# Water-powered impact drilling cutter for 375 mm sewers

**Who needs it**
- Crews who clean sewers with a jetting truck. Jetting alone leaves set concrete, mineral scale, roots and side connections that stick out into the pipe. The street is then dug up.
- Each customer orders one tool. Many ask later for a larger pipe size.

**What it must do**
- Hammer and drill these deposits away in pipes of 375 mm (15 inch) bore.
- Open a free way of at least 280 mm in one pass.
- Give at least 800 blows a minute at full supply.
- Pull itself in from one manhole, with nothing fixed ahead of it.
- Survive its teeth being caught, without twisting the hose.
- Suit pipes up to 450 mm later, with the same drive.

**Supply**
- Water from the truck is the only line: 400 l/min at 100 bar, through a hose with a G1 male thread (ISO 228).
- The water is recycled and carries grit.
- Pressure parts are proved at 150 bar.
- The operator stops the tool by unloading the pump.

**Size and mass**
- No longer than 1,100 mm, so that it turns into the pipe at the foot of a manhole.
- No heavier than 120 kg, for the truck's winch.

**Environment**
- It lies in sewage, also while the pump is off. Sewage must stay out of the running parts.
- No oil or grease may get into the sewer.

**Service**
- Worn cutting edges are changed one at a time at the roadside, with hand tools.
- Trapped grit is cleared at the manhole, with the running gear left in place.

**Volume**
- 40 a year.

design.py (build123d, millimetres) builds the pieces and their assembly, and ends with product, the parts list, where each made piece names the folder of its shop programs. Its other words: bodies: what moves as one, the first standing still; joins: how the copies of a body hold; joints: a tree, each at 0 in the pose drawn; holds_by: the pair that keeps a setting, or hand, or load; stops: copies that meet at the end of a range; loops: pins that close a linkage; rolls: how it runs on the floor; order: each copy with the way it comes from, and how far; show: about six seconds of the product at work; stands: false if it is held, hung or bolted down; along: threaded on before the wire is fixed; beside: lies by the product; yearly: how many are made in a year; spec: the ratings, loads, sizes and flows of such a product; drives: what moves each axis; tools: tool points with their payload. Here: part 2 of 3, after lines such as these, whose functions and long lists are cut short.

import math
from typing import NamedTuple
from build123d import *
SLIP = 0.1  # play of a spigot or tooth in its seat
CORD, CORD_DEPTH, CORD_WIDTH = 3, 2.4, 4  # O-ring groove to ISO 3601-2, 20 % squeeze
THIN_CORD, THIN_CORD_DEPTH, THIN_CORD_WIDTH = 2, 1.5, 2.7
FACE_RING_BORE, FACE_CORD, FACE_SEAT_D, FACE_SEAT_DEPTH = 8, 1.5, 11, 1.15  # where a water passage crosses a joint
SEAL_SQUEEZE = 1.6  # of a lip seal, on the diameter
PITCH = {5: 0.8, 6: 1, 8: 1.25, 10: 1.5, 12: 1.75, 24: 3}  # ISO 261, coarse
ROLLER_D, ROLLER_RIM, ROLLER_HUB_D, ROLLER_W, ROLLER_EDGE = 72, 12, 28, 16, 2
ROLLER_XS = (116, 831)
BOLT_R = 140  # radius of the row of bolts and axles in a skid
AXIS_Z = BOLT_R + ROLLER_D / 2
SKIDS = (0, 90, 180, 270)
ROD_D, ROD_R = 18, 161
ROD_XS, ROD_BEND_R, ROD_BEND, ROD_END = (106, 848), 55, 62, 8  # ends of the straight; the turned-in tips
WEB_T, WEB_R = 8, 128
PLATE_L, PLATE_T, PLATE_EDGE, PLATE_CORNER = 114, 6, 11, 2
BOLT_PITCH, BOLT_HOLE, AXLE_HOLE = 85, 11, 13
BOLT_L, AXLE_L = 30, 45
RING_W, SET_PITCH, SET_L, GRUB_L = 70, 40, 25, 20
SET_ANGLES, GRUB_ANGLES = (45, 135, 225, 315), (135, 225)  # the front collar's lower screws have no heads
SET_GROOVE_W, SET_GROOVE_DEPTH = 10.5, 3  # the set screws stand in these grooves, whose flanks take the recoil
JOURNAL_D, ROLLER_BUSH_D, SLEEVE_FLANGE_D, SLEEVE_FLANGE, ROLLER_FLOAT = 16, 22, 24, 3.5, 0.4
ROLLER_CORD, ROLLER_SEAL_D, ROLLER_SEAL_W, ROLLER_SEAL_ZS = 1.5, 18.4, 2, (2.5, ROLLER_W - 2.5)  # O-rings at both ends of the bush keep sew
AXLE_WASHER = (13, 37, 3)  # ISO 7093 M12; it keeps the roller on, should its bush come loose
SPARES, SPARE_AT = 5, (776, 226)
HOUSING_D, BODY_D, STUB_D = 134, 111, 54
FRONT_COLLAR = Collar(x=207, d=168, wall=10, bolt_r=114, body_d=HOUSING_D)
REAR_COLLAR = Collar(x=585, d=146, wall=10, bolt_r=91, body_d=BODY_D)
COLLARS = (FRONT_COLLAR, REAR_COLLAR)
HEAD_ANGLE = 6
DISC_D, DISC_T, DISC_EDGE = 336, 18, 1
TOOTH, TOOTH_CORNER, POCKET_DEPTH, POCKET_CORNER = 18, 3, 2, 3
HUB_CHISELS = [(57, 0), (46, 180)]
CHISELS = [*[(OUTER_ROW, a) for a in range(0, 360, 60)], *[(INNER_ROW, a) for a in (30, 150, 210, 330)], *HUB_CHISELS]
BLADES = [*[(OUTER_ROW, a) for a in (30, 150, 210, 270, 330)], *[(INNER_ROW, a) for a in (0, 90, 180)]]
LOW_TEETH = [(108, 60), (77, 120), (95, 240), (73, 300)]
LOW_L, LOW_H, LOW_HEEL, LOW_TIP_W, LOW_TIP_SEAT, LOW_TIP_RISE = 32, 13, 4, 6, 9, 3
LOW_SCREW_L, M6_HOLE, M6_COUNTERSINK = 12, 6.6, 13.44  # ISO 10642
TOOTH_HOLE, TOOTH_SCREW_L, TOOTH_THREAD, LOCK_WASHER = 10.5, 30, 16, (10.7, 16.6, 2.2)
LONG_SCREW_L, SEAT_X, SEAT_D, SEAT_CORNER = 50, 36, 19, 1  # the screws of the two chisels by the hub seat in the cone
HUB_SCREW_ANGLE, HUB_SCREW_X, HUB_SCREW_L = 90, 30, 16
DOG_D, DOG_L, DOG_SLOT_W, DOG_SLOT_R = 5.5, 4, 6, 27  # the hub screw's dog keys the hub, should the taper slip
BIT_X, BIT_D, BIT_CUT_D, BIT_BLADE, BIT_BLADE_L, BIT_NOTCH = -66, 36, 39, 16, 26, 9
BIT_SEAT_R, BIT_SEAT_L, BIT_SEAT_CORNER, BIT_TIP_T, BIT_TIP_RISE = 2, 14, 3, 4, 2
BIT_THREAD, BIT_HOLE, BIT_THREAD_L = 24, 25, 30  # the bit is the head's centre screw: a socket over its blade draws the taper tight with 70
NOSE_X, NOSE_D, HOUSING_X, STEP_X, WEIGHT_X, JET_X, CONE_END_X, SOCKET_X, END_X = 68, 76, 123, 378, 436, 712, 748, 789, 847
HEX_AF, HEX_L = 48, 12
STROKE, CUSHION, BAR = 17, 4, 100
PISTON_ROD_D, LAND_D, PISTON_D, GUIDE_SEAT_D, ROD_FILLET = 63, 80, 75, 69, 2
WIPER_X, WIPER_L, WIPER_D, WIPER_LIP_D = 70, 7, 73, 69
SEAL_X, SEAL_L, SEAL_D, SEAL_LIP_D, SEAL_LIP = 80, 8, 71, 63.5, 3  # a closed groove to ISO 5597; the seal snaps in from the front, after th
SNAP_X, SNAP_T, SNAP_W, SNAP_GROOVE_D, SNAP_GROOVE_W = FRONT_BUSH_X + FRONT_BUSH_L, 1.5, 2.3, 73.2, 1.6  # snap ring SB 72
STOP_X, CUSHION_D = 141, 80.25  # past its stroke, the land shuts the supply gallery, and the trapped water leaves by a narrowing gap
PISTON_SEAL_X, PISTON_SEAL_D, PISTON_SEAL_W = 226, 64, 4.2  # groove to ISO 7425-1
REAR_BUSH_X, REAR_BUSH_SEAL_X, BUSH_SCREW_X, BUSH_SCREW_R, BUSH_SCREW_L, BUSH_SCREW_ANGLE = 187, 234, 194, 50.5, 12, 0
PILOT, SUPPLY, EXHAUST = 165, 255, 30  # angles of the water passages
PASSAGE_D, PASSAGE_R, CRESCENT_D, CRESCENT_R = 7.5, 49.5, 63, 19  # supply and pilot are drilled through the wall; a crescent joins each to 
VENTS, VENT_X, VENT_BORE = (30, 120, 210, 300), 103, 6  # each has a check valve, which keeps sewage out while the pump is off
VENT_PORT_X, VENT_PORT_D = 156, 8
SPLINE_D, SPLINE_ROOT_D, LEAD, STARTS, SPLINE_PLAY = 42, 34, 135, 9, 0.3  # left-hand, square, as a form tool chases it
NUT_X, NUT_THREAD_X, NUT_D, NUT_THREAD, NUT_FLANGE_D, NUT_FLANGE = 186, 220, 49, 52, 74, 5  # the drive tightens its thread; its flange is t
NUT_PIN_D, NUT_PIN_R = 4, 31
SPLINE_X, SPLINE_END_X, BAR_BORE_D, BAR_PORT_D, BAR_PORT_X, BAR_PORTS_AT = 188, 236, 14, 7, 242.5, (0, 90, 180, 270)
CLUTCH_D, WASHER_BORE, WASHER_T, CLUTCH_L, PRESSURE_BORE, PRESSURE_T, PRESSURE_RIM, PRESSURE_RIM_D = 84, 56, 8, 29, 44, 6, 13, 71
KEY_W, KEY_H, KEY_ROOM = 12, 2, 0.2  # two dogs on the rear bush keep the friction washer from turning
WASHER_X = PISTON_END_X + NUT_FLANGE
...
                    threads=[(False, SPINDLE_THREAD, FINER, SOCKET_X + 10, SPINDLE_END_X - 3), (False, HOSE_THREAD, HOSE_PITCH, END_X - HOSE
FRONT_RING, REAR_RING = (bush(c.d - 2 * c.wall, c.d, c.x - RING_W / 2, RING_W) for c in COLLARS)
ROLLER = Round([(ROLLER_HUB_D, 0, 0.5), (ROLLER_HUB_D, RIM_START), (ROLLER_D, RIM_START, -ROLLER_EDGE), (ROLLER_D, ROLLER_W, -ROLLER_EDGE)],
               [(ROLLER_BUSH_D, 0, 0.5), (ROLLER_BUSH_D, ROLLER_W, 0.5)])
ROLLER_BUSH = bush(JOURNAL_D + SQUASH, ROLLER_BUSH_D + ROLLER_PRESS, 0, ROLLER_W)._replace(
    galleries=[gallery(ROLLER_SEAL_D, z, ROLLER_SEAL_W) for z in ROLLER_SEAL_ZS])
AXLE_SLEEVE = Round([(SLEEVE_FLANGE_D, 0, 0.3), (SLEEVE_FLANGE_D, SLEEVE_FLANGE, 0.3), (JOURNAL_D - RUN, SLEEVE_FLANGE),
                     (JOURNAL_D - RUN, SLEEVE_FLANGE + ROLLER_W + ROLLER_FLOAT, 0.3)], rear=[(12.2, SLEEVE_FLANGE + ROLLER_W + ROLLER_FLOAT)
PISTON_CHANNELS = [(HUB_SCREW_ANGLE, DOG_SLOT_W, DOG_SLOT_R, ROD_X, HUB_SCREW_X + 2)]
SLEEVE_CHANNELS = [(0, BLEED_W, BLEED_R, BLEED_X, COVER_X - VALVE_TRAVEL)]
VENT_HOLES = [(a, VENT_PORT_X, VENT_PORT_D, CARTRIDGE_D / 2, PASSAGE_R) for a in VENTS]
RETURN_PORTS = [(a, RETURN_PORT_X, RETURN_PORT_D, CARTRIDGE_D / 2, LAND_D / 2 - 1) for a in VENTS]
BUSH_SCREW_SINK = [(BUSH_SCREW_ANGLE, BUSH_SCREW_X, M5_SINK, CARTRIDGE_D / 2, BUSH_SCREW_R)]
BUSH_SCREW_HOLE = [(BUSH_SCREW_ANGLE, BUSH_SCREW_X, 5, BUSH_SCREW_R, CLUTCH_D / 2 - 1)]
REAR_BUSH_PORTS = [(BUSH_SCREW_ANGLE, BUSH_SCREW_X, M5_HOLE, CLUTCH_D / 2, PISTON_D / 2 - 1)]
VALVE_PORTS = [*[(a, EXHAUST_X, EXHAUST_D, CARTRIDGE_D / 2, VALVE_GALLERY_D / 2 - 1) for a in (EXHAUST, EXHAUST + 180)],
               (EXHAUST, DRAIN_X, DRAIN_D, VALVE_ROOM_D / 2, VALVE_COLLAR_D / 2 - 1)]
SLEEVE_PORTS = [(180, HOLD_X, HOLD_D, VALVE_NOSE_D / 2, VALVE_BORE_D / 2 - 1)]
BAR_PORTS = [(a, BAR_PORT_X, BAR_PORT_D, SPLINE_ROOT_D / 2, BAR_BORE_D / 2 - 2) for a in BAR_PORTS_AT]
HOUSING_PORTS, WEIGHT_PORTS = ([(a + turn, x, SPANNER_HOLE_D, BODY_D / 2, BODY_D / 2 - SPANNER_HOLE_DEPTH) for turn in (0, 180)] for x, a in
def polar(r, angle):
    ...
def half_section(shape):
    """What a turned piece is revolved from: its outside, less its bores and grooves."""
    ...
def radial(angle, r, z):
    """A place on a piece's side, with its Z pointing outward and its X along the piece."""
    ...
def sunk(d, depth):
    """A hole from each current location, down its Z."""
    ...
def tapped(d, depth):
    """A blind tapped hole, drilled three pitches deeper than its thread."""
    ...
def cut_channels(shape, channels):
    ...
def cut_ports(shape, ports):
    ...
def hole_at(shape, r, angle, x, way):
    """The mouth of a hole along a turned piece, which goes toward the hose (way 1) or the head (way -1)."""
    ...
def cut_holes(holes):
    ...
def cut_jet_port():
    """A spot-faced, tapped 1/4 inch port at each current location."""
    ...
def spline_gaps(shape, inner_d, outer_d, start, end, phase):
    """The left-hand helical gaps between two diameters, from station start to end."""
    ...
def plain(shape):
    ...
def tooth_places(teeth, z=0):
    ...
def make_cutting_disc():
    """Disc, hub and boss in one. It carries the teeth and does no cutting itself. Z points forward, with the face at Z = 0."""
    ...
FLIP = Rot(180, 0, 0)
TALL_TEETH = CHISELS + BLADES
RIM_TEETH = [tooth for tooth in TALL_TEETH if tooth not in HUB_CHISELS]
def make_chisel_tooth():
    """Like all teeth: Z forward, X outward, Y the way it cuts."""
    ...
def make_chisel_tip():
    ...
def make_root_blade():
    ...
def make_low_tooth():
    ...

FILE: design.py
def make_low_tip():
    back, face, seat = LOW_L / 2 - LOW_TIP_W, LOW_L / 2, LOW_H - LOW_TIP_SEAT
    with BuildPart() as tip:
        with BuildSketch(Plane.YZ):
            Polygon((back, seat), (face, seat), (face, LOW_H + LOW_TIP_RISE), (back, LOW_H + 1), align=None)
        extrude(amount=TOOTH / 2, both=True)
    return tip.part


def make_centre_bit():
    with BuildPart() as bit:
        revolve(half_section(CENTRE_BIT), Axis.Z)
        with Locations((0, (BIT_BLADE + BIT_D) / 2), (0, -(BIT_BLADE + BIT_D) / 2)):
            Box(2 * BIT_D, BIT_D, 2 * BIT_BLADE_L, mode=Mode.SUBTRACT)
        with BuildSketch(Plane.XZ):
            Polygon((-BIT_NOTCH, 0), (BIT_NOTCH, 0), (0, BIT_NOTCH), align=None)
        extrude(amount=BIT_BLADE, both=True, mode=Mode.SUBTRACT)
        with BuildSketch():
            for angle in (0, 180):
                with Locations(Rot(0, 0, angle) * Pos(BIT_SEAT_R, BIT_TIP_T - BIT_BLADE / 2)):
                    RectangleRounded(BIT_D, BIT_D, BIT_SEAT_CORNER, align=(Align.MIN, Align.MAX))
        extrude(amount=BIT_SEAT_L, mode=Mode.SUBTRACT)
    return bit.part


def make_bit_tip():
    """It reaches past the bit's body, and cuts that its clearance."""
    inner, outer = BIT_SEAT_R + BIT_SEAT_CORNER, BIT_CUT_D / 2
    with BuildPart() as tip:
        with BuildSketch(Plane.XZ.offset(BIT_BLADE / 2 - BIT_TIP_T)):
            Polygon((inner, BIT_SEAT_L), (inner, 3), (outer - 4, -BIT_TIP_RISE), (outer, 0), (outer, BIT_SEAT_L), align=None)
        extrude(amount=BIT_TIP_T)
    return tip.part


# ================================================================ motor
# Holes along or aslant: (mouth, diameter, depth).
NUT_HOLES = [(hole_at(HELICAL_NUT, NUT_PIN_R, a, WASHER_X, -1), NUT_PIN_D, NUT_FLANGE) for a in (0, 180)]  # for a pin spanner
PLATE_PIN_X = DISC_SPRING_X + PRESSURE_RIM - DOWEL_L / 2
PRESSURE_HOLES = [(hole_at(PRESSURE_PLATE, PLATE_PIN_R, a, DISC_SPRING_X + PRESSURE_RIM, -1), DOWEL_D, DOWEL_DEPTH) for a in PLATE_PINS]
CYLINDER_HOLES = [(hole_at(CYLINDER, PASSAGE_R, DOWEL_ANGLE, VALVE_X, -1), DOWEL_HOLE, DOWEL_DEPTH)]
CYLINDER_THREADS = [hole_at(CYLINDER, PASSAGE_R, a, VALVE_X, -1) for a in VALVE_SCREWS]
VENT_PORTS, PLUG_PORTS = ([hole_at(CYLINDER, PASSAGE_R, a, VENT_X, 1) for a in angles] for angles in (VENTS, CRESCENTS))
PASSAGE_MOUTHS = [hole_at(CYLINDER, PASSAGE_R, a, VALVE_X, -1) for a in CRESCENTS]
VENT_L = VENT_PORT_X + VENT_PORT_D / 2 - VENT_X + 1


def slanted_port(angle, d, r, x, beyond=0):
    """A hole from a passage's mouth in the valve body's joint face, aslant through radius r at station x, and so far beyond."""
    slant, run = math.atan2(PASSAGE_R - r, x - VALVE_X), math.hypot(PASSAGE_R - r, x - VALVE_X)
    return Rot(0, 0, angle) * Pos(PASSAGE_R, 0, VALVE_X - VALVE_BODY.x) * Rot(0, 180 - math.degrees(slant), 0) * Pos(0, 0, d / 2), d, d / 2 + run + beyond


VALVE_PASSAGES = [*[(hole_at(VALVE_BODY, FEED_HOLE_R, a, JOURNAL_SEAT_X, 1), FEED_HOLE_D, FEED_X + 1 - JOURNAL_SEAT_X) for a in FEED_HOLES],
                  slanted_port(SUPPLY, PASSAGE_D, COVER_SCREW_R, VALVE_END_X, 2)]
PILOT_HOLE = slanted_port(PILOT, VALVE_PILOT_D, VALVE_PILOT_GALLERY_D / 2 - 2, VALVE_PILOT_X)
PILOT_SPOT = (PILOT_HOLE[0], PILOT_SPOT_D, PILOT_SPOT_L)
VALVE_HOLES = [*[(hole_at(VALVE_BODY, PLATE_PIN_R, a, SPIGOT_X, 1), DOWEL_HOLE, DOWEL_DEPTH) for a in PLATE_PINS],
               (hole_at(VALVE_BODY, PASSAGE_R, DOWEL_ANGLE, VALVE_X, 1), DOWEL_HOLE, DOWEL_DEPTH), PILOT_HOLE]
VALVE_SCREW_HOLES = [(hole_at(VALVE_BODY, PASSAGE_R, a, VALVE_NECK_X, -1), M6_HOLE, VALVE_NECK_X - VALVE_X) for a in VALVE_SCREWS]
COVER_THREADS = [hole_at(VALVE_BODY, COVER_SCREW_R, a, VALVE_END_X, -1) for a in COVER_SCREWS]
COVER_HOLES = [(hole_at(VALVE_COVER, COVER_SCREW_R, a, VALVE_END_X + COVER_T, -1), d, COVER_T) for angles, d in ((COVER_SCREWS, M5_HOLE), (COVER_PORTS, COVER_PORT_D))
               for a in angles]


def make_piston():
    """Piston and output rod in one, hollow behind for the helical nut"""
    with BuildPart() as piston:
        revolve(half_section(PISTON), Axis.Z)
        with Locations(Rot(180, 0, 0)):
            sunk(BIT_THREAD, ROD_THREAD_L)
        cut_channels(PISTON, PISTON_CHANNELS)
    return piston.part


def make_guide_ring():
    return plain(GUIDE_RING)


def make_helical_nut():
    with BuildPart() as nut:
        revolve(half_section(HELICAL_NUT), Axis.Z)
        add(spline_gaps(HELICAL_NUT, SPLINE_ROOT_D - 2, SPLINE_D, NUT_X - 2, WASHER_X + 2, 180 / STARTS), mode=Mode.SUBTRACT)
        cut_holes(NUT_HOLES)
    return nut.part


def spring_seat(angle):
    """The floor of a ramp's spring hole, with Z toward the roller."""
    return Rot(0, 0, angle) * Pos(CLUTCH_ROLLER_AT[0], RAMP_BACK + SPRING_HOLE_DEPTH, CLUTCH_MIDDLE_X - RIFLE_BAR.x) * Rot(90, 0, 0)


def make_rifle_bar():
    """Helical spline and freewheel star in one. The piston's water passes through it"""
    with BuildPart() as bar:
        revolve(half_section(RIFLE_BAR), Axis.Z)
        add(spline_gaps(RIFLE_BAR, SPLINE_ROOT_D - SPLINE_PLAY, SPLINE_D + 2, SPLINE_X - 2, SPLINE_END_X + 2, 0), mode=Mode.SUBTRACT)
        with BuildSketch(Plane.XY.offset(CLUTCH_X - RIFLE_BAR.x)):
            with Locations(*[Rot(0, 0, a) * Pos(RAMP_R, RAMP_BACK) for a in RAMPS]):
                RectangleRounded(RACE_D / 4, RACE_D / 2, RAMP_CORNER, align=(Align.MIN, Align.MAX))
        extrude(amount=CLUTCH_L, mode=Mode.SUBTRACT)
        cut_holes([(spring_seat(a) * Pos(0, 0, SPRING_L), SPRING_HOLE_D, SPRING_L) for a in RAMPS])
        cut_ports(RIFLE_BAR, BAR_PORTS)
    return bar.part


def make_thrust_collar():
    with BuildPart() as collar:
        revolve(half_section(THRUST_COLLAR), Axis.Z)
        Box(THRUST_AF, 2 * THRUST_D, 3 * THRUST_T, mode=Mode.INTERSECT)
    return collar.part


def make_clutch_spring():
    return make_ring(SPRING_D - 2 * SPRING_WIRE, SPRING_D, SPRING_L)


def make_clutch_ring():
    return plain(CLUTCH_RING)


def make_rear_bush():
    with BuildPart() as rear_bush:
        revolve(half_section(REAR_BUSH), Axis.Z)
        with BuildSketch(Plane.XY.offset(REAR_BUSH.length)):
            Circle(CLUTCH_D)
            Rectangle(CLUTCH_D, KEY_W - KEY_ROOM, mode=Mode.SUBTRACT)
        extrude(amount=-KEY_H, mode=Mode.SUBTRACT)
        cut_ports(REAR_BUSH, REAR_BUSH_PORTS)
    return rear_bush.part


def make_friction_washer():
    with BuildPart() as washer:
        revolve(half_section(FRICTION_WASHER), Axis.Z)
        Box(CLUTCH_D, KEY_W, 2 * (KEY_H + KEY_ROOM), mode=Mode.SUBTRACT)
    return washer.part


def make_journal_bush():
    return plain(JOURNAL_BUSH)


def make_pressure_plate():
    with BuildPart() as plate:
        revolve(half_section(PRESSURE_PLATE), Axis.Z)
        cut_holes(PRESSURE_HOLES)
    return plate.part


def make_cylinder():
    """Nose, seat of the front bush, ported bore and clutch pocket in one."""
    with BuildPart() as cylinder:
        revolve(half_section(CYLINDER), Axis.Z)
        with Locations((0, 0, STOP_X - CYLINDER.x)):
            Cone(LAND_D / 2, CUSHION_D / 2, CUSHION, align=(Align.CENTER, Align.CENTER, Align.MIN), mode=Mode.SUBTRACT)
        with Locations(*VENT_PORTS, *PLUG_PORTS):  # their mouths also take the pin spanner
            cut_jet_port()
        with Locations(*VENT_PORTS):
            sunk(JET_FEED_D, VENT_L)
        with Locations(*PASSAGE_MOUTHS):
            sunk(PASSAGE_D, VALVE_X - VENT_X)
            sunk(FACE_SEAT_D, FACE_SEAT_DEPTH)
        for angle, (_, start, end) in CRESCENTS.items():
            with Locations((*polar(CRESCENT_R, angle), (start + end) / 2 - CYLINDER.x)):
                Cylinder(CRESCENT_D / 2, end - start, mode=Mode.SUBTRACT)
        cut_ports(CYLINDER, VENT_HOLES + RETURN_PORTS + BUSH_SCREW_SINK + BUSH_SCREW_HOLE)
        cut_holes(CYLINDER_HOLES)
        with Locations(*CYLINDER_THREADS):
            tapped(6, VALVE_SCREW_THREAD)
    return cylinder.part


def make_valve_body():
    with BuildPart() as body:
        revolve(half_section(VALVE_BODY), Axis.Z)
        cut_ports(VALVE_BODY, VALVE_PORTS)
        cut_holes([PILOT_SPOT, *VALVE_PASSAGES, *VALVE_HOLES, *VALVE_SCREW_HOLES])
        with Locations(*COVER_THREADS):
            tapped(5, COVER_THREAD)
    return body.part


def make_valve_sleeve():
    with BuildPart() as sleeve:
        revolve(half_section(VALVE_SLEEVE), Axis.Z)
        Box(VALVE_COLLAR_D, NOSE_SLOT_W, 2 * NOSE_SLOT_DEPTH, mode=Mode.SUBTRACT)
        cut_channels(VALVE_SLEEVE, SLEEVE_CHANNELS)
        cut_ports(VALVE_SLEEVE, SLEEVE_PORTS)
    return sleeve.part


def make_valve_cover():
    with BuildPart() as cover:
        revolve(half_section(VALVE_COVER), Axis.Z)
        cut_holes(COVER_HOLES)
    return cover.part


def make_front_bush():
    return plain(FRONT_BUSH)


def make_snap_ring():
    with BuildPart() as ring:
        with BuildSketch():
            Circle(SNAP_GROOVE_D / 2)
            Circle(SNAP_GROOVE_D / 2 - SNAP_W, mode=Mode.SUBTRACT)
            Rectangle(SNAP_GROOVE_D, 8, align=(Align.MIN, Align.CENTER), mode=Mode.SUBTRACT)
        extrude(amount=SNAP_T)
    return ring.part


def make_housing():
    with BuildPart() as housing:
        revolve(half_section(HOUSING), Axis.Z)
        cut_ports(HOUSING, HOUSING_PORTS)
    return housing.part


# ================================================================ counterweight and inlet
def make_counterweight():
    with BuildPart() as weight:
        revolve(half_section(COUNTERWEIGHT), Axis.Z)
        cut_ports(COUNTERWEIGHT, WEIGHT_PORTS)
    return weight.part


def jet_port(angle):
    """The seat of a jet, with Z the way the water leaves."""
    return Rot(0, 0, angle) * Pos(JET_R, 0, JET_PORT_X - JET_PIECE.x) * Rot(0, JET_TILT, 0)


def make_jet_piece():
    with BuildPart() as piece:
        revolve(half_section(JET_PIECE), Axis.Z)
        with Locations(*[jet_port(a) for a in JETS]):
            cut_jet_port()
            sunk(JET_FEED_D, JET_FEED_L)
        with Locations(*[radial(a, JET_AF / 2, JET_FLAT_X - JET_PIECE.x) for a in JET_FLATS]):
            Box(JET_FLAT_L, STUB_D, STUB_D - JET_AF, align=(Align.MAX, Align.CENTER, Align.MIN), mode=Mode.SUBTRACT)
    return piece.part


def make_insert(bore=0):
    """A jet, a check valve or a plug."""
    with BuildPart() as insert:
        Cylinder(JET_HEAD_D / 2, JET_HEAD, align=(Align.CENTER, Align.CENTER, Align.MIN))
        chamfer(insert.edges().sort_by(Axis.Z)[-1], 0.8)
        add(shank(JET_THREAD, JET_L))
        extrude(key_socket(8, JET_HEAD), -4, mode=Mode.SUBTRACT)
        if bore:
            Hole(bore / 2)
    return insert.part

def make_strainer():
    """A basket, closed at its far end; the water goes through it from the inside out."""
    with BuildPart() as strainer:
        Cylinder(STRAINER_FLANGE_D / 2 - STRAINER_FLOAT, STRAINER_FLANGE, align=(Align.CENTER, Align.CENTER, Align.MIN))
        Cylinder(STRAINER_D / 2, STRAINER_L, align=(Align.CENTER, Align.CENTER, Align.MIN))
        with Locations(Rot(180, 0, 0)):
            sunk(STRAINER_BORE, STRAINER_L - STRAINER_FLANGE)
        with Locations((0, 0, STRAINER_L / 2)):
            with PolarLocations(STRAINER_D / 2, STRAINER_SLOTS):
                Box(STRAINER_D / 2, STRAINER_SLOT_W, STRAINER_L - 4 * STRAINER_FLANGE, mode=Mode.SUBTRACT)
    return strainer.part


def make_swivel_bush():
    return plain(SWIVEL_BUSH)


def make_swivel_spindle():
    with BuildPart() as spindle:
        revolve(half_section(SWIVEL_SPINDLE), Axis.Z)
        with Locations((SPINDLE_PIN_R, 0, SPINDLE_PIN_DEPTH), (-SPINDLE_PIN_R, 0, SPINDLE_PIN_DEPTH)):  # for a pin spanner
            sunk(SPINDLE_PIN_D, SPINDLE_PIN_DEPTH)
    return spindle.part


def make_hose_socket():
    with BuildPart() as socket_:
        revolve(half_section(HOSE_SOCKET), Axis.Z)
        with BuildSketch(Plane.XY.offset(HOSE_SOCKET.length)):
            Circle(STUB_D)
            RegularPolygon(HEX_AF / 2, 6, major_radius=False, rotation=30, mode=Mode.SUBTRACT)
        extrude(amount=-HEX_L, mode=Mode.SUBTRACT)
    return socket_.part


# ================================================================ sled; flat pieces lie in XY with Y outward from the axis
def set_screw_places(r, angles=SET_ANGLES):
    return [radial(a, r, RING_W / 2 + side * SET_PITCH / 2) for a in angles for side in (-1, 1)]


def collar_ring(collar, shape):
    with BuildPart() as ring:
        revolve(half_section(shape), Axis.Z)
        with Locations(*set_screw_places(collar.d / 2)):
            sunk(10, collar.wall + 1)
    return ring.part


def make_front_ring():
    return collar_ring(FRONT_COLLAR, FRONT_RING)


def make_rear_ring():
    return collar_ring(REAR_COLLAR, REAR_RING)


def bolt_row(r, x=0):
    return [(x + side * BOLT_PITCH / 2, r) for side in (-1, 1)]


def strip(inner, outer, thickness, rows):
    with BuildPart() as piece:
        with BuildSketch():
            with Locations((0, (inner + outer) / 2)):
                RectangleRounded(PLATE_L, outer - inner, PLATE_CORNER)
            with Locations(*[p for r in rows for p in bolt_row(r)]):
                Circle(BOLT_HOLE / 2, mode=Mode.SUBTRACT)
        extrude(amount=thickness)
    return piece.part


def make_front_lug():
    return strip(FRONT_COLLAR.d / 2, FRONT_COLLAR.bolt_r + PLATE_EDGE + 1, WEB_T, [FRONT_COLLAR.bolt_r])


def make_rear_lug():
    return strip(REAR_COLLAR.d / 2, REAR_COLLAR.bolt_r + PLATE_EDGE + 1, WEB_T, [REAR_COLLAR.bolt_r])


def make_front_plate():
    return strip(FRONT_COLLAR.bolt_r - PLATE_EDGE - 1, BOLT_R + PLATE_EDGE, PLATE_T, [FRONT_COLLAR.bolt_r, BOLT_R])


def make_rear_plate():
    return strip(REAR_COLLAR.bolt_r - PLATE_EDGE - 1, BOLT_R + PLATE_EDGE, PLATE_T, [REAR_COLLAR.bolt_r, BOLT_R])


def make_skid_web():
    top, radius = ROD_R - ROD_D / 2, ROD_BEND_R - ROD_D / 2
    with BuildPart() as web:
        with BuildSketch():
            with Locations((sum(ROD_XS) / 2, top - radius)):
                SlotCenterToCenter(ROD_XS[1] - ROD_XS[0], 2 * radius)
            with Locations((0, WEB_R)):
                Rectangle(2 * END_X, ROD_R, align=Align.MIN, mode=Mode.INTERSECT)
            with Locations(*[p for c in COLLARS for p in bolt_row(BOLT_R, c.x)]):
                Circle(BOLT_HOLE / 2, mode=Mode.SUBTRACT)
            with Locations(*[(x, BOLT_R) for x in ROLLER_XS]):
                Circle(AXLE_HOLE / 2, mode=Mode.SUBTRACT)
        extrude(amount=WEB_T)
    return web.part


def make_skid_rod():
    with BuildPart() as rod:
        with BuildLine() as path:
            Line((ROD_XS[0], ROD_R), (ROD_XS[1], ROD_R))
            for x, way in zip(ROD_XS, (-1, 1)):
                bend = JernArc((x, ROD_R), (way, 0), ROD_BEND_R, -way * ROD_BEND)
                Line(bend @ 1, bend @ 1 + (bend % 1) * ROD_END)
        with BuildSketch(Plane(path.wire() @ 0, z_dir=path.wire() % 0)):
            Circle(ROD_D / 2)
        sweep(path=path.wire())
        chamfer(rod.faces().filter_by(GeomType.PLANE).edges(), 1)
    return rod.part


def make_roller():
    return plain(ROLLER)


def make_roller_bush():
    return plain(ROLLER_BUSH)


def make_axle_sleeve():
    return plain(AXLE_SLEEVE)


# ================================================================ bought parts
def make_ring(bore, outside, height):
    with BuildPart() as ring:
        with BuildSketch():
            Circle(outside / 2)
            Circle(bore / 2, mode=Mode.SUBTRACT)
        extrude(amount=height)
    return ring.part


def make_o_ring(bore, cord):
    with BuildPart() as ring:
        Torus((bore + cord) / 2, cord / 2)
    return ring.part


def make_pin(d, length, lead):
    with BuildPart() as pin:
        Cylinder(d / 2, length, align=(Align.CENTER, Align.CENTER, Align.MIN))
        chamfer(pin.edges().filter_by(GeomType.CIRCLE), lead)
    return pin.part


def hexagon(across, height):
    """A hexagon with its corners turned off, standing on Z = 0."""
    flat, corner = across / 2, across / math.sqrt(3)
    drop = 0.8 * (corner - flat)
    with BuildPart() as head:
        with BuildSketch(Plane.XZ):
            Polygon((0, 0), (flat - 0.01, 0), (corner + 0.01, drop), (corner + 0.01, height - drop), (flat - 0.01, height), (0, height), align=None)
        revolve(axis=Axis.Z)
        with BuildSketch():
            RegularPolygon(corner, 6)
        extrude(amount=height, mode=Mode.INTERSECT)
    return head.part


def shank(d, length):
    with BuildPart() as piece:
        Cylinder(d / 2, length, align=(Align.CENTER, Align.CENTER, Align.MAX))
        chamfer(piece.edges().sort_by(Axis.Z)[0], 0.6)
    return piece.part


def key_socket(across, z):
    with BuildSketch(Plane.XY.offset(z)) as outline:
        RegularPolygon(across / 2, 6, major_radius=False)
    return outline.sketch


def make_hex_bolt(length):
    with BuildPart() as bolt:
        add(hexagon(16, 6.4))
        add(shank(10, length))
    return bolt.part


def make_lock_nut(d, across, height, crown_d, crown):
    with BuildPart() as nut:
        add(hexagon(across, height))
        with Locations((0, 0, height)):
            Cone(crown_d / 2, 0.425 * crown_d, crown, align=(Align.CENTER, Align.CENTER, Align.MIN))
        Hole(d / 2)
    return nut.part


def make_cap_screw(d, length, head_d, key):
    with BuildPart() as screw:
        Cylinder(head_d / 2, d, align=(Align.CENTER, Align.CENTER, Align.MIN))
        chamfer(screw.edges().sort_by(Axis.Z)[-1], d / 10)
        add(shank(d, length))
        extrude(key_socket(key, d), -0.55 * d, mode=Mode.SUBTRACT)
    return screw.part


def make_countersunk_screw(d, length, head_d, key):
    with BuildPart() as screw:
        Cone(d / 2, head_d / 2, (head_d - d) / 2, align=(Align.CENTER, Align.CENTER, Align.MAX))
        add(shank(d, length))
        extrude(key_socket(key, 0), -0.4 * d, mode=Mode.SUBTRACT)
    return screw.part


def make_set_screw(d, length, key, dog_d=0, dog=0):
    with BuildPart() as screw:
        add(shank(d, length - dog))
        if dog:
            Cylinder(dog_d / 2, length, align=(Align.CENTER, Align.CENTER, Align.MAX))
        extrude(key_socket(key, 0), -0.39 * length, mode=Mode.SUBTRACT)
    return screw.part


def make_disc_spring():
    """As it is fitted, with its inner edge on Z = 0."""
    inner, outer, rise = DISC_SPRING_BORE / 2, DISC_SPRING_D / 2, DISC_SPRING_H - DISC_SPRING_T
    with BuildPart() as spring:
        with BuildSketch(Plane.XZ):
            Polygon((inner, 0), (inner + 0.5, 0), (outer, rise), (outer, DISC_SPRING_H), (outer - 0.5, DISC_SPRING_H), (inner, DISC_SPRING_T), align=None)
        revolve(axis=Axis.Z)
    return spring.part


# ================================================================ places
def axial(x, angle=0):
    """On the tool's axis at station x: Z toward the hose, X outward at that angle."""
    return Plane((x, 0, AXIS_Z), x_dir=(0, 0, 1), z_dir=(1, 0, 0)).location * Rot(0, 0, angle)


def on_skid(angle, x=0, r=0, side=0):
    """X along the tool, Y outward, Z toward the side that has the plates and rollers."""
    return Location((0, 0, AXIS_Z), (90 + angle, 0, 0)) * Pos(x, r, side)


def in_groove(groove):
    return axial((groove[1] + groove[2]) / 2)


def disc_spring_place(k):
    """They face one another; the first has its inner edge on the journal bush's flange."""
    return axial(SPIGOT_X - k * DISC_SPRING_H) * FLIP if k % 2 == 0 else axial(SPIGOT_X - (k + 1) * DISC_SPRING_H)


def collar_places(collar, angle, length):
    return [axial(collar.x - RING_W / 2) * p for p in set_screw_places(collar.body_d / 2 - SET_GROOVE_DEPTH + length, [angle])]


HEADED = [(c, a) for c in COLLARS for a in SET_ANGLES if c is REAR_COLLAR or a not in GRUB_ANGLES]
FACE = axial(0) * FLIP * Rot(0, 0, HEAD_ANGLE)
BIT = axial(BIT_X, -HEAD_ANGLE)
RIM_SEATS, HUB_SEATS = ([FACE * p * FLIP for p in tooth_places(teeth, -x)] for teeth, x in ((RIM_TEETH, DISC_T), (HUB_CHISELS, SEAT_X)))
DOWEL_PLACES = [axial(VALVE_X - DOWEL_L / 2, DOWEL_ANGLE) * Pos(PASSAGE_R, 0), *[axial(PLATE_PIN_X, a) * Pos(PLATE_PIN_R, 0) for a in PLATE_PINS]]
AXLES = [(a, x) for a in SKIDS for x in ROLLER_XS]
PLATE_BOLTS = [(a, *p) for a in SKIDS for c in COLLARS for r in (c.bolt_r, BOLT_R) for p in bolt_row(r, c.x)]
ROLLER_SIDE = WEB_T / 2 + SLEEVE_FLANGE + ROLLER_FLOAT / 2
SLEEVE_END = WEB_T / 2 + AXLE_SLEEVE.length
ROLLER_PLACES = [on_skid(a, x, BOLT_R, ROLLER_SIDE) for a, x in AXLES] + [Pos(*SPARE_AT, k * ROLLER_W) for k in range(SPARES)]

if __name__ == "__main__":
    chisel, chisel_tip, blade, low_tooth, low_tip, bit_tip = make_chisel_tooth(), make_chisel_tip(), make_root_blade(), make_low_tooth(), make_low_tip(), make_bit_tip()
    tooth_screw, long_screw, lock_washer = make_cap_screw(10, TOOTH_SCREW_L, 16, 8), make_cap_screw(10, LONG_SCREW_L, 16, 8), make_ring(*LOCK_WASHER)
    low_screw, dowel, disc_spring = make_countersunk_screw(6, LOW_SCREW_L, M6_COUNTERSINK, 4), make_pin(DOWEL_D, DOWEL_L, 0.4), make_disc_spring()
    clutch_roller, clutch_spring = make_pin(CLUTCH_ROLLER_D, CLUTCH_ROLLER_L, 0.5), make_clutch_spring()
    cover_screw, valve_screw = make_cap_screw(5, COVER_SCREW_L, 8.5, 4), make_cap_screw(6, VALVE_SCREW_L, 10, 5)
    jet, check_valve, blanking_plug = make_insert(JET_BORE), make_insert(VENT_BORE), make_insert()
    joint_seal, swivel_seal, port_seal = make_o_ring(67, CORD), make_o_ring(SWIVEL_ROOT_D, SWIVEL_CORD), make_o_ring(FACE_RING_BORE, FACE_CORD)
    roller_seal = make_o_ring(JOURNAL_D, ROLLER_CORD)
    front_lug, rear_lug, front_plate, rear_plate = make_front_lug(), make_rear_lug(), make_front_plate(), make_rear_plate()
    web, rod, roller, roller_bush, sleeve = make_skid_web(), make_skid_rod(), make_roller(), make_roller_bush(), make_axle_sleeve()
    set_screw, grub_screw, plate_bolt, plate_nut = make_hex_bolt(SET_L), make_set_screw(10, GRUB_L, 5), make_hex_bolt(BOLT_L), make_lock_nut(10, 16, 8.4, 15, 3)
    axle_screw, axle_washer, axle_nut = make_cap_screw(12, AXLE_L, 18, 10), make_ring(*AXLE_WASHER), make_lock_nut(12, 18, 10, 17, 2)

    assembly = Compound(children=[
        axial(HOUSING.x) * make_housing(),  # Housing-1
        axial(CYLINDER.x) * make_cylinder(),  # Cylinder-1
        *[axial(CYLINDER.x) * p * check_valve for p in VENT_PORTS],  # Check valve
        *[axial(CYLINDER.x) * p * blanking_plug for p in PLUG_PORTS],  # Blanking plug
        axial(WIPER_X) * make_ring(PISTON_ROD_D - 1.2, WIPER_D, WIPER_L),  # Wiper-1
        axial(SEAL_X) * make_ring(PISTON_ROD_D - SEAL_SQUEEZE, SEAL_D, SEAL_L),  # Rod seal-1
        axial(FRONT_BUSH.x) * make_front_bush(),  # Front bush-1
        axial(SNAP_X) * make_snap_ring(),  # Snap ring-1
        axial(PISTON.x, -HEAD_ANGLE) * make_piston(),  # Piston-1
        axial(PISTON_SEAL_X + SLIP) * make_ring(PISTON_SEAL_D, PISTON_D + SEAL_SQUEEZE, PISTON_SEAL_W - 2 * SLIP),  # Piston seal-1
        axial(GUIDE_RING.x) * make_guide_ring(),  # Guide ring-1
        axial(HELICAL_NUT.x) * make_helical_nut(),  # Helical nut-1
        axial(REAR_BUSH.x) * make_rear_bush(),  # Rear bush-1
        in_groove(REAR_BUSH.grooves[0]) * make_o_ring(81, THIN_CORD),  # Bush O-ring-1
        axial(BUSH_SCREW_X) * radial(BUSH_SCREW_ANGLE, BUSH_SCREW_R, 0) * make_cap_screw(5, BUSH_SCREW_L, 8.5, 4),  # Bush screw-1
        axial(FRICTION_WASHER.x) * make_friction_washer(),  # Friction washer-1
        axial(RIFLE_BAR.x) * make_rifle_bar(),  # Rifle bar-1
        *[axial(CLUTCH_MIDDLE_X - CLUTCH_ROLLER_L / 2, a) * Pos(*CLUTCH_ROLLER_AT) * clutch_roller for a in RAMPS],  # Clutch roller
        *[axial(RIFLE_BAR.x) * spring_seat(a) * clutch_spring for a in RAMPS],  # Clutch spring
        axial(CLUTCH_RING.x) * make_clutch_ring(),  # Clutch ring-1
        axial(PRESSURE_PLATE.x) * make_pressure_plate(),  # Pressure plate-1
        axial(THRUST_COLLAR.x) * make_thrust_collar(),  # Thrust collar-1
        axial(JOURNAL_BUSH.x) * make_journal_bush(),  # Journal bush-1
        *[disc_spring_place(k) * disc_spring for k in range(DISC_SPRINGS)],  # Disc spring
        *[p * dowel for p in DOWEL_PLACES],  # Dowel
        axial(VALVE_BODY.x) * make_valve_body(),  # Valve body-1
        in_groove(VALVE_BODY.grooves[0]) * make_o_ring(79, CORD),  # Valve O-ring-1
        in_groove(VALVE_BODY.grooves[1]) * make_o_ring(83, CORD),  # Neck O-ring-1
        *[axial(CYLINDER.x) * p * Pos(0, 0, -FACE_SEAT_DEPTH / 2) * port_seal for p in PASSAGE_MOUTHS],  # Port O-ring
        *[axial(VALVE_NECK_X, a) * Pos(PASSAGE_R, 0) * valve_screw for a in VALVE_SCREWS],  # Valve screw
        axial(VALVE_SLEEVE.x) * make_valve_sleeve(),  # Valve sleeve-1
        axial(VALVE_COVER.x) * make_valve_cover(),  # Valve cover-1
        in_groove(VALVE_COVER.grooves[0]) * make_o_ring(51, CORD),  # Cover O-ring-1
        *[axial(VALVE_END_X + COVER_T, a) * Pos(COVER_SCREW_R, 0) * cover_screw for a in COVER_SCREWS],  # Cover screw
        axial(COUNTERWEIGHT.x) * make_counterweight(),  # Counterweight-1
        *[in_groove(p[1][1]) * joint_seal for p in (WEIGHT_PLUG, JET_PLUG)],  # Joint O-ring
        axial(JET_PIECE.x) * make_jet_piece(),  # Jet piece-1
        *[axial(JET_PIECE.x) * jet_port(a) * jet for a in JETS],  # Jet
        axial(STRAINER_X) * FLIP * make_strainer(),  # Strainer-1
        axial(SWIVEL_BUSH.x) * make_swivel_bush(),  # Swivel bush-1
        axial(BEARING_X) * make_ring(SPINDLE_D, BEARING_D, BEARING_H - BEARING_SEAT_T),  # Swivel bearing-1
        axial(SWIVEL_BUSH_X - BEARING_SEAT_T) * make_ring(BEARING_SEAT_BORE, BEARING_D, BEARING_SEAT_T),  # Swivel bearing seat-1
        axial(SWIVEL_SPINDLE.x) * make_swivel_spindle(),  # Swivel spindle-1
        *[in_groove(g) * swivel_seal for g in SWIVEL_SPINDLE.grooves[:3]],  # Swivel O-ring
        axial(HOSE_SOCKET.x) * make_hose_socket(),  # Hose socket-1
        FACE * make_cutting_disc(),  # Cutting disc-1
        axial(HUB_SCREW_X, -HEAD_ANGLE) * radial(HUB_SCREW_ANGLE, DOG_SLOT_R + HUB_SCREW_L, 0) * make_set_screw(8, HUB_SCREW_L, 4, DOG_D, DOG_L),  # Hub screw-1
        BIT * make_centre_bit(),  # Centre bit-1
        *[BIT * Rot(0, 0, a) * bit_tip for a in (0, 180)],  # Bit tip
        *[FACE * p * chisel for p in tooth_places(CHISELS)],  # Chisel tooth
        *[FACE * p * chisel_tip for p in tooth_places(CHISELS)],  # Chisel tip
        *[FACE * p * blade for p in tooth_places(BLADES)],  # Root blade
        *[FACE * p * low_tooth for p in tooth_places(LOW_TEETH)],  # Low tooth
        *[FACE * p * low_tip for p in tooth_places(LOW_TEETH)],  # Low tip
        *[FACE * p * low_screw for p in tooth_places(LOW_TEETH, LOW_H)],  # Low tooth screw
        *[p * lock_washer for p in RIM_SEATS + HUB_SEATS],  # Lock washer
        *[p * Pos(0, 0, LOCK_WASHER[2]) * tooth_screw for p in RIM_SEATS],  # Tooth screw
        *[p * Pos(0, 0, LOCK_WASHER[2]) * long_screw for p in HUB_SEATS],  # Long tooth screw
        axial(FRONT_RING.x) * make_front_ring(),  # Front ring-1
        axial(REAR_RING.x) * make_rear_ring(),  # Rear ring-1
        *[p * set_screw for c, a in HEADED for p in collar_places(c, a, SET_L)],  # Collar screw
        *[p * grub_screw for a in GRUB_ANGLES for p in collar_places(FRONT_COLLAR, a, GRUB_L)],  # Collar grub screw
        *[on_skid(a, FRONT_COLLAR.x, side=-WEB_T / 2) * front_lug for a in SKIDS],  # Front lug
        *[on_skid(a, REAR_COLLAR.x, side=-WEB_T / 2) * rear_lug for a in SKIDS],  # Rear lug
        *[on_skid(a, FRONT_COLLAR.x, side=WEB_T / 2) * front_plate for a in SKIDS],  # Front plate
        *[on_skid(a, REAR_COLLAR.x, side=WEB_T / 2) * rear_plate for a in SKIDS],  # Rear plate
        *[on_skid(a, side=-WEB_T / 2) * web for a in SKIDS],  # Skid web
        *[on_skid(a) * rod for a in SKIDS],  # Skid rod
        *[on_skid(*p, WEB_T / 2 + PLATE_T) * plate_bolt for p in PLATE_BOLTS],  # Plate bolt
        *[on_skid(*p, -WEB_T / 2) * FLIP * plate_nut for p in PLATE_BOLTS],  # Plate nut
        *[p * roller for p in ROLLER_PLACES],  # Roller
        *[p * roller_bush for p in ROLLER_PLACES],  # Roller bush
        *[p * Pos(0, 0, z) * roller_seal for p in ROLLER_PLACES for z in ROLLER_SEAL_ZS],  # Roller O-ring
        *[on_skid(a, x, BOLT_R, WEB_T / 2) * sleeve for a, x in AXLES],  # Axle sleeve
        *[on_skid(a, x, BOLT_R, SLEEVE_END) * axle_washer for a, x in AXLES],  # Axle washer
        *[on_skid(a, x, BOLT_R, SLEEVE_END + AXLE_WASHER[2]) * axle_screw for a, x in AXLES],  # Axle screw
        *[on_skid(a, x, BOLT_R, -WEB_T / 2) * FLIP * axle_nut for a, x in AXLES],  # Axle nut
    ])


# ================================================================ product
def copies(name, count, first=1):
    return [f"{name}-{k}" for k in range(first, first + count)]


def thread(male, d, pitch, start, end):
    return {"male": male, "d": d, "pitch": abs(pitch), **({"left": True} if pitch < 0 else {}), "from": list(start), "to": list(end)}


def made(name, material, finish, shape=None, **more):
    entry = {"folder": name.lower().replace(" ", "_"), "material": material, "finish": finish, **more}
    if shape:
        entry["threads"] = [thread(male, d, pitch, (0, 0, a - shape.x), (0, 0, b - shape.x)) for male, d, pitch, a, b in shape.threads]
    return {name: entry}


def bought(name, what, **more):
    return {name: {"bought": what, **more}}

def way(place, sign=1):
    """A place's Z, as a direction in the product."""
    return [round(sign * v, 6) for v in Plane(place).z_dir]


def outward(angle):
    return way(axial(0) * radial(angle, 0, 0))


def put(names, direction=None, travel=0, **more):
    names = [names] if isinstance(names, str) else names
    return {"put": names, "from": direction, "travel": travel, **more} if direction else {"put": names}


def group(name, *steps):
    return {"group": name, "steps": list(steps)}


def station(x, r=0, angle=0):
    return list((axial(x, angle) * Pos(r, 0)).position)


FORWARD, BACK = [-1, 0, 0], [1, 0, 0]
ZINC, TINT, BRIGHT = "#d6c096 zinc steel", "#8f5c3a steel", "stainless steel"
HARD, TOUGH, BRONZE = "stainless steel 420", "alloy steel 42CrMo4", "phosphor bronze"
MILD, STRONG = "mild steel S235", "structural steel S355"
CARBIDE = dict(material="tungsten carbide", finish="#a39088 steel")
A4 = dict(material="stainless steel 316", finish=BRIGHT)
HIGH_TENSILE = dict(material=TOUGH, finish=ZINC)
PORT_THREAD = thread(True, JET_THREAD, JET_PITCH, (0, 0, 0), (0, 0, -JET_L))
ROLLERS, PLATE_DOWELS = len(AXLES), copies("Dowel", len(PLATE_PINS), 2)


def sled_steps():
    steps = []
    for collar, name in zip(COLLARS, ("Front", "Rear")):
        lugs = [put(f"{name} lug-{i + 1}", outward(a), 30) for i, a in enumerate(SKIDS)]
        steps += [group(f"{name} collar", put(f"{name} ring-1"), *lugs), put(f"@{name} collar", BACK, END_X + PLATE_L - collar.x)]
    steps += [put(copies("Collar grub screw", 2, 2 * i + 1), outward(a), 30) for i, a in enumerate(GRUB_ANGLES)]
    steps += [put(copies("Collar screw", 2, 2 * i + 1), outward(a), 30) for i, (_, a) in enumerate(HEADED)]
    for i, a in enumerate(SKIDS):
        side, other, out = way(on_skid(a)), way(on_skid(a), -1), outward(a)
        plates = [f"Front plate-{i + 1}", f"Rear plate-{i + 1}"]
        inner, outer = ([8 * i + k for k in row] for row in ((1, 2, 5, 6), (3, 4, 7, 8)))
        steps += [put(plates, side, 20), put([f"Plate bolt-{k}" for k in inner], side, 40), put([f"Plate nut-{k}" for k in inner], other, 20),
                  group(f"skid {i + 1}", put(f"Skid web-{i + 1}"), put(f"Skid rod-{i + 1}", out, 60)), put(f"@skid {i + 1}", out, 60),
                  put([f"Plate bolt-{k}" for k in outer], side, 40), put([f"Plate nut-{k}" for k in outer], other, 20)]
        for k in (2 * i + 1, 2 * i + 2):
            steps += [group(f"roller {k}", put(f"Roller-{k}"), put(f"Roller bush-{k}", side, 20),
                            put(copies("Roller O-ring", 2, 2 * k - 1), side, 20), put(f"Axle sleeve-{k}", other, 25),
                            put(f"Axle washer-{k}", side, 10), put(f"Axle screw-{k}", side, 50)),
                      put(f"@roller {k}", side, 40), put(f"Axle nut-{k}", other, 20)]
    for k in range(ROLLERS + 1, ROLLERS + SPARES + 1):
        steps += [group(f"roller {k}", put(f"Roller-{k}"), put(f"Roller bush-{k}", [0, 0, 1], 20),
                        put(copies("Roller O-ring", 2, 2 * k - 1), [0, 0, 1], 20)), put(f"@roller {k}", [0, 0, 1], 20)]
    return steps


def head_steps():
    tipped = [(f"{kind} tooth-{k}", f"{kind} tip-{k}") for kind, teeth in (("Chisel", CHISELS), ("Low", LOW_TEETH)) for k in range(1, len(teeth) + 1)]
    teeth = [step for tooth, tip in tipped for step in (group(tooth.lower(), put(tooth), put(tip, FORWARD, 20)), put(f"@{tooth.lower()}", FORWARD, 20))]
    return [group("head", put("Cutting disc-1"), put("Hub screw-1", outward(HUB_SCREW_ANGLE - HEAD_ANGLE), 20), *teeth, put(copies("Root blade", len(BLADES)), FORWARD, 20),
                  put(copies("Low tooth screw", len(LOW_TEETH)), FORWARD, 20), put(copies("Lock washer", len(TALL_TEETH)), BACK, 30),
                  put(copies("Tooth screw", len(RIM_TEETH)), BACK, 40), put(copies("Long tooth screw", len(HUB_CHISELS)), BACK, 80)),
            put("@head", FORWARD, 70), put("@bit", FORWARD, 70)]


def motor_steps():
    """The cartridge is built standing up. So is the freewheel, the other way up: the thrust collar draws its disc springs together,
    its rollers stand on the pressure plate, and the ring's lead-in gathers them."""
    springs = [put(f"Clutch spring-{k + 1}", way(axial(0) * spring_seat(a)), 30) for k, a in enumerate(RAMPS)]
    return [
        put("Housing-1"),
        group("cartridge", put("Cylinder-1"), put("Front bush-1", BACK, 240), put("Snap ring-1", BACK, 190), put("Rod seal-1", FORWARD, 25),
              put("Wiper-1", FORWARD, 12), put(copies("Check valve", len(VENTS)), FORWARD, 50), put(copies("Blanking plug", len(PLUG_PORTS)), FORWARD, 50),
              group("piston", put("Piston-1"), put("Guide ring-1", FORWARD, 180), put("Piston seal-1", BACK, 15), put("Helical nut-1", BACK, 70)),
              put("@piston", BACK, 320), group("rear bush", put("Rear bush-1"), put("Bush O-ring-1", BACK, 15)), put("@rear bush", BACK, 140),
              put("Bush screw-1", outward(BUSH_SCREW_ANGLE), 25), put("Friction washer-1", BACK, 80),
              group("freewheel", put("Journal bush-1"), *[put(spring, FORWARD, 25) for spring in copies("Disc spring", DISC_SPRINGS)],
                    group("pressure plate", put("Pressure plate-1"), put(PLATE_DOWELS, BACK, 12)), put("@pressure plate", FORWARD, 35),
                    put("Rifle bar-1", FORWARD, 40), put("Thrust collar-1", BACK, 12), *springs,
                    put(copies("Clutch roller", CLUTCH_ROLLERS), FORWARD, 30), put("Clutch ring-1", FORWARD, 100)),
              put("@freewheel", BACK, 135, lead=-LEAD, at=station(0)), put("Dowel-1", BACK, 12), put(copies("Port O-ring", len(PASSAGE_MOUTHS)), BACK, 5),
              group("valve", put("Valve body-1"), put("Valve O-ring-1", FORWARD, 20), put("Neck O-ring-1", BACK, 10), put("Valve sleeve-1", BACK, 65),
                    group("cover", put("Valve cover-1"), put("Cover O-ring-1", FORWARD, 10)), put("@cover", BACK, 20),
                    put(copies("Cover screw", len(COVER_SCREWS)), BACK, 20)),
              put("@valve", BACK, 25), put(copies("Valve screw", len(VALVE_SCREWS)), BACK, 65)),
        put("@cartridge", FORWARD, 270),
        group("weight", put("Counterweight-1"), put("Joint O-ring-1", FORWARD, 12)),
        put("@weight", BACK, 45), put("Strainer-1", BACK, 190),
        group("inlet", put("Jet piece-1"), put("Swivel bush-1", FORWARD, 120),
              group("spindle", put("Swivel spindle-1"), put(["Swivel bearing-1", "Swivel bearing seat-1"], BACK, 100),
                    put("Swivel O-ring-1", BACK, 85), put("Swivel O-ring-2", BACK, 45), put("Swivel O-ring-3", BACK, 30)),
              put("@spindle", FORWARD, 150), put("Hose socket-1", BACK, 35), put("Joint O-ring-2", FORWARD, 12),
              *[put(f"Jet-{k + 1}", way(axial(0) * jet_port(a)), 25) for k, a in enumerate(JETS)]),
        put("@inlet", BACK, 45),
    ]


RETURN_NEWTONS = round(BAR / 10 * math.pi / 4 * (LAND_D ** 2 - PISTON_ROD_D ** 2))  # the ring in front of the land is always under pressure
BLOW_NEWTONS = round(BAR / 10 * math.pi / 4 * PISTON_D ** 2) - RETURN_NEWTONS
TORQUE = round(0.72 * RETURN_NEWTONS * LEAD / 2000 / math.pi)  # N m, should the slip clutch stick; the wet spline passes on 72 %
TRAVEL = STROKE + CUSHION
INDEX, TURN = 360 * STROKE / LEAD, 72  # degrees on the return, and with the coasting while the blow falls; the rim's chisels are 60 apart
FLOOR_ROLLERS = [k + 1 for k, (a, _) in enumerate(AXLES) if a == 180]
INLET, REAR_CHAMBER, OUTLET = station(END_X - HOSE_L), station(NUT_X), station(VENT_X - JET_HEAD / 2, PASSAGE_R, VENTS[0])
SWIVEL_BEARING = dict(what="thrust ball bearing 51107, 35 x 52 x 12, stainless rings and ceramic balls, to run in water", material=HARD, finish=BRIGHT)


def show(run_up=200, blows=10):
    turned = -round(math.degrees(2 * run_up / ROLLER_D), 1)
    rollers = {f"roller {k}": turned for k in range(1, ROLLERS + 1) if k not in FLOOR_ROLLERS}
    moves = [{"move": {"roll": run_up, **rollers, "swivel": 180, "valve": VALVE_TRAVEL}, "seconds": 1.2}]
    for k in range(1, blows + 1):
        moves += [{"move": {"head.slide": STROKE, "head.turn": round(k * TURN - INDEX, 1)}, "seconds": 0.15, "steady": True},
                  {"move": {"valve": 0}, "seconds": 0.04},
                  {"move": {"head.slide": 0, "head.turn": k * TURN}, "seconds": 0.27, "steady": True},
                  {"move": {"valve": VALVE_TRAVEL}, "seconds": 0.04}]
    return moves


product = {
    "name": "Water-powered impact drilling cutter for sewers",
    "yearly": 40,
    "pieces": {
        # The shell is hardened, tempered and browned by oxidising
        **made("Housing", HARD, TINT, HOUSING),
        **made("Cylinder", HARD, TINT, CYLINDER),
        **made("Jet piece", HARD, TINT, JET_PIECE),
        **made("Hose socket", HARD, TINT, HOSE_SOCKET),
        **made("Counterweight", "steel C45", ZINC, COUNTERWEIGHT),
        **made("Piston", HARD, "chrome", PISTON),
        **made("Valve body", HARD, BRIGHT),
        **made("Valve sleeve", HARD, "chrome"),
        **made("Valve cover", HARD, BRIGHT),
        **made("Rifle bar", HARD, BRIGHT, RIFLE_BAR),
        **made("Thrust collar", HARD, BRIGHT, THRUST_COLLAR),
        **made("Clutch ring", HARD, BRIGHT),
        **made("Clutch spring", "stainless steel 304", BRIGHT),
        **made("Helical nut", BRONZE, "bronze", HELICAL_NUT),
        **made("Friction washer", BRONZE, "bronze"),
        **made("Pressure plate", BRONZE, "bronze"),
        **made("Front bush", BRONZE, "bronze"),
        **made("Rear bush", BRONZE, "bronze"),
        **made("Journal bush", BRONZE, "bronze"),
        **made("Guide ring", BRONZE, "bronze"),
        **made("Swivel bush", BRONZE, "bronze"),  # with a baked PTFE film in its bore, to run dry
        **made("Swivel spindle", "stainless steel 316", BRIGHT, SWIVEL_SPINDLE),
        **made("Cutting disc", "wear steel 450 HB", ZINC),
        **made("Centre bit", TOUGH, TINT, CENTRE_BIT),
        **made("Chisel tooth", TOUGH, TINT),  # teeth and bit are browned, and degreased before delivery
        **made("Low tooth", TOUGH, TINT),
        **made("Root blade", HARD, BRIGHT),
        **made("Front ring", STRONG, TINT),  # zinc under a brown chromate, like its lugs
        **made("Rear ring", STRONG, ZINC),
        **made("Front lug", MILD, TINT),
        **made("Rear lug", MILD, ZINC),
        **made("Front plate", MILD, ZINC),
        **made("Rear plate", MILD, ZINC),
        **made("Skid web", STRONG, ZINC),
        **made("Skid rod", STRONG, ZINC),
        **made("Roller", "case-hardening steel 16MnCr5", ZINC),
        **made("Roller bush", BRONZE, "bronze"),  # with the same film as the swivel bush
        **made("Axle sleeve", HARD, BRIGHT),
        **bought("Chisel tip", "carbide chisel insert 16 x 12 x 6, mining grade", grams=14, **CARBIDE),
        **bought("Low tip", "carbide brazing tip 18 x 12 x 6, mining grade", grams=16, **CARBIDE),
        **bought("Bit tip", "carbide brazing tip 16 x 14.5 x 4, mining grade", grams=12, **CARBIDE),
        **bought("Tooth screw", f"ISO4762 M10x{TOOTH_SCREW_L}", **HIGH_TENSILE),  # class 10.9, 60 N m
        **bought("Long tooth screw", f"ISO4762 M10x{LONG_SCREW_L}", **HIGH_TENSILE),
        **bought("Low tooth screw", f"ISO10642 M6x{LOW_SCREW_L}", **HIGH_TENSILE),  # class 10.9, 10 N m
        **bought("Lock washer", "wedge-lock washer pair M10, DIN 25201", **A4),
        **bought("Hub screw", f"dog-point set screw ISO 4028 M8 x {HUB_SCREW_L}, with locking patch", **A4,
                 threads=[thread(True, 8, PITCH[8], (0, 0, 0), (0, 0, DOG_L - HUB_SCREW_L))]),
        **bought("Clutch roller", f"cylindrical roller {CLUTCH_ROLLER_D} x {CLUTCH_ROLLER_L}, hardened stainless steel", material=HARD, finish=BRIGHT),
        **bought("Disc spring", f"disc spring {DISC_SPRING_D} x {DISC_SPRING_BORE} x {DISC_SPRING_T}, free height {DISC_SPRING_FREE}, stainless",
                 material="stainless spring steel 301", finish=BRIGHT),
        **bought("Dowel", f"ISO2338 {DOWEL_D}x{DOWEL_L}", **A4),
        **bought("Valve screw", f"ISO4762 M6x{VALVE_SCREW_L}", **A4),  # A4-80, 9 N m
        **bought("Bush screw", f"ISO4762 M5x{BUSH_SCREW_L}", **A4),  # its tip stands in a hole of the rear bush
        **bought("Cover screw", f"ISO4762 M5x{COVER_SCREW_L}", **A4),
        **bought("Wiper", "rod wiper 63 x 73 x 7, polyurethane", material="TPU", finish="black rubber"),
        **bought("Snap ring", "snap ring SB 72 x 1.5, stainless retaining clip", material="stainless spring steel 301", finish=BRIGHT, flexible=True),
        # Both seals run on polyethylene, and only their springs are rubber
        **bought("Rod seal", "rod seal 63 x 71 x 8, polyethylene lip on an NBR spring, 250 bar", material="rubber NBR", finish="black rubber"),
        **bought("Piston seal", "piston seal 75 x 64 x 4.2, polyethylene ring on an NBR spring, 250 bar", material="rubber NBR", finish="black rubber"),
        **bought("Valve O-ring", "ORING 79x3", material="rubber NBR"),
        **bought("Neck O-ring", "ORING 83x3", material="rubber NBR"),
        **bought("Bush O-ring", "ORING 81x2", material="rubber NBR"),
        **bought("Port O-ring", f"ORING {FACE_RING_BORE}x{FACE_CORD}", material="rubber NBR"),
        **bought("Cover O-ring", "ORING 51x3", material="rubber NBR"),
        **bought("Joint O-ring", "ORING 67x3", material="rubber NBR"),
        **bought("Swivel O-ring", f"ORING {SWIVEL_ROOT_D}x{SWIVEL_CORD}", material="rubber NBR"),
        **bought("Roller O-ring", f"ORING {JOURNAL_D}x{ROLLER_CORD}", material="rubber NBR"),
        **bought("Swivel bearing", grams=58, **SWIVEL_BEARING),  # the shaft's washer, with balls and cage
        **bought("Swivel bearing seat", grams=26, **SWIVEL_BEARING),
        **bought("Jet", f"jet insert 1/4 inch with ceramic bore {JET_BORE} mm", **A4, threads=[PORT_THREAD]),
        **bought("Check valve", "screw-in check valve 1/4 inch, 30 l/min, opens at 0.5 bar", **A4, threads=[PORT_THREAD]),
        **bought("Blanking plug", "screw plug 1/4 inch with sealing ring, 250 bar", **A4, threads=[PORT_THREAD]),
        **bought("Strainer", "wedge-wire filter basket 32 x 140 with flange, gaps 0.2 mm, bears 100 bar when clogged", **A4),
        **bought("Collar screw", f"ISO4017 M10x{SET_L}", finish=ZINC),  # a set screw: its tip bears and its head stands clear; 16 N m
        **bought("Collar grub screw", f"ISO4026 M10x{GRUB_L}", finish=ZINC),
        **bought("Plate bolt", f"ISO4017 M10x{BOLT_L}", finish=ZINC),
        **bought("Plate nut", "ISO7040 M10", finish=ZINC),
        **bought("Axle screw", f"ISO4762 M12x{AXLE_L}", **A4),  # 40 N m
        **bought("Axle washer", "large washer ISO 7093 M12, 300 HV", **HIGH_TENSILE),
        **bought("Axle nut", "all-metal lock nut ISO 7042 M12", **HIGH_TENSILE,
                 threads=[thread(False, 12, PITCH[12], (0, 0, 0), (0, 0, 12))]),
    },
    "bodies": {
        "sled": ["Housing-1"],
        "head": ["Piston-1", "Piston seal-1", "Guide ring-1", "Helical nut-1", "Cutting disc-1", "Hub screw-1", "Centre bit-1", *copies("Bit tip", 2),
                 *copies("Chisel tooth", len(CHISELS)), *copies("Chisel tip", len(CHISELS)), *copies("Root blade", len(BLADES)),
                 *copies("Low tooth", len(LOW_TEETH)), *copies("Low tip", len(LOW_TEETH)), *copies("Low tooth screw", len(LOW_TEETH)),
                 *copies("Lock washer", len(TALL_TEETH)), *copies("Tooth screw", len(RIM_TEETH)), *copies("Long tooth screw", len(HUB_CHISELS))],
        # The rollers shift a little in their wedges, against their springs
        "freewheel": ["Rifle bar-1", "Thrust collar-1", *copies("Clutch roller", CLUTCH_ROLLERS), *copies("Clutch spring", CLUTCH_ROLLERS)],
        "clutch": ["Clutch ring-1"],
        "valve": ["Valve sleeve-1"],
        "swivel": ["Swivel spindle-1", "Swivel bearing-1", "Hose socket-1", *copies("Swivel O-ring", 3)],
        **{f"roller {k}": [f"Roller-{k}", f"Roller bush-{k}", *copies("Roller O-ring", 2, 2 * k - 1)] for k in range(1, ROLLERS + 1)},
    },
    "joins": [
        *[[f"{end} lug-{k}", f"{end} ring-1", "weld"] for end in ("Front", "Rear") for k in range(1, 5)],  # MAG fillets on both sides
        *[[f"Skid rod-{k}", f"Skid web-{k}", "weld"] for k in range(1, 5)],  # stitches on alternate sides, clear of plates and rollers
        *[[f"Chisel tip-{k}", f"Chisel tooth-{k}", "solder"] for k in range(1, len(CHISELS) + 1)],  # silver braze by torch, on a copper-cored foil
        *[[f"Low tip-{k}", f"Low tooth-{k}", "solder"] for k in range(1, len(LOW_TEETH) + 1)],
        *[[tip, "Centre bit-1", "braze"] for tip in copies("Bit tip", 2)],  # copper braze, before the bit is hardened
        *[[f"Roller bush-{k}", f"Roller-{k}", "press"] for k in range(1, ROLLERS + SPARES + 1)],
        *[[dowel, "Pressure plate-1", "press"] for dowel in PLATE_DOWELS],
        ["Front bush-1", "Cylinder-1", "press"], ["Guide ring-1", "Piston-1", "press"], ["Swivel bush-1", "Jet piece-1", "press"],
    ],
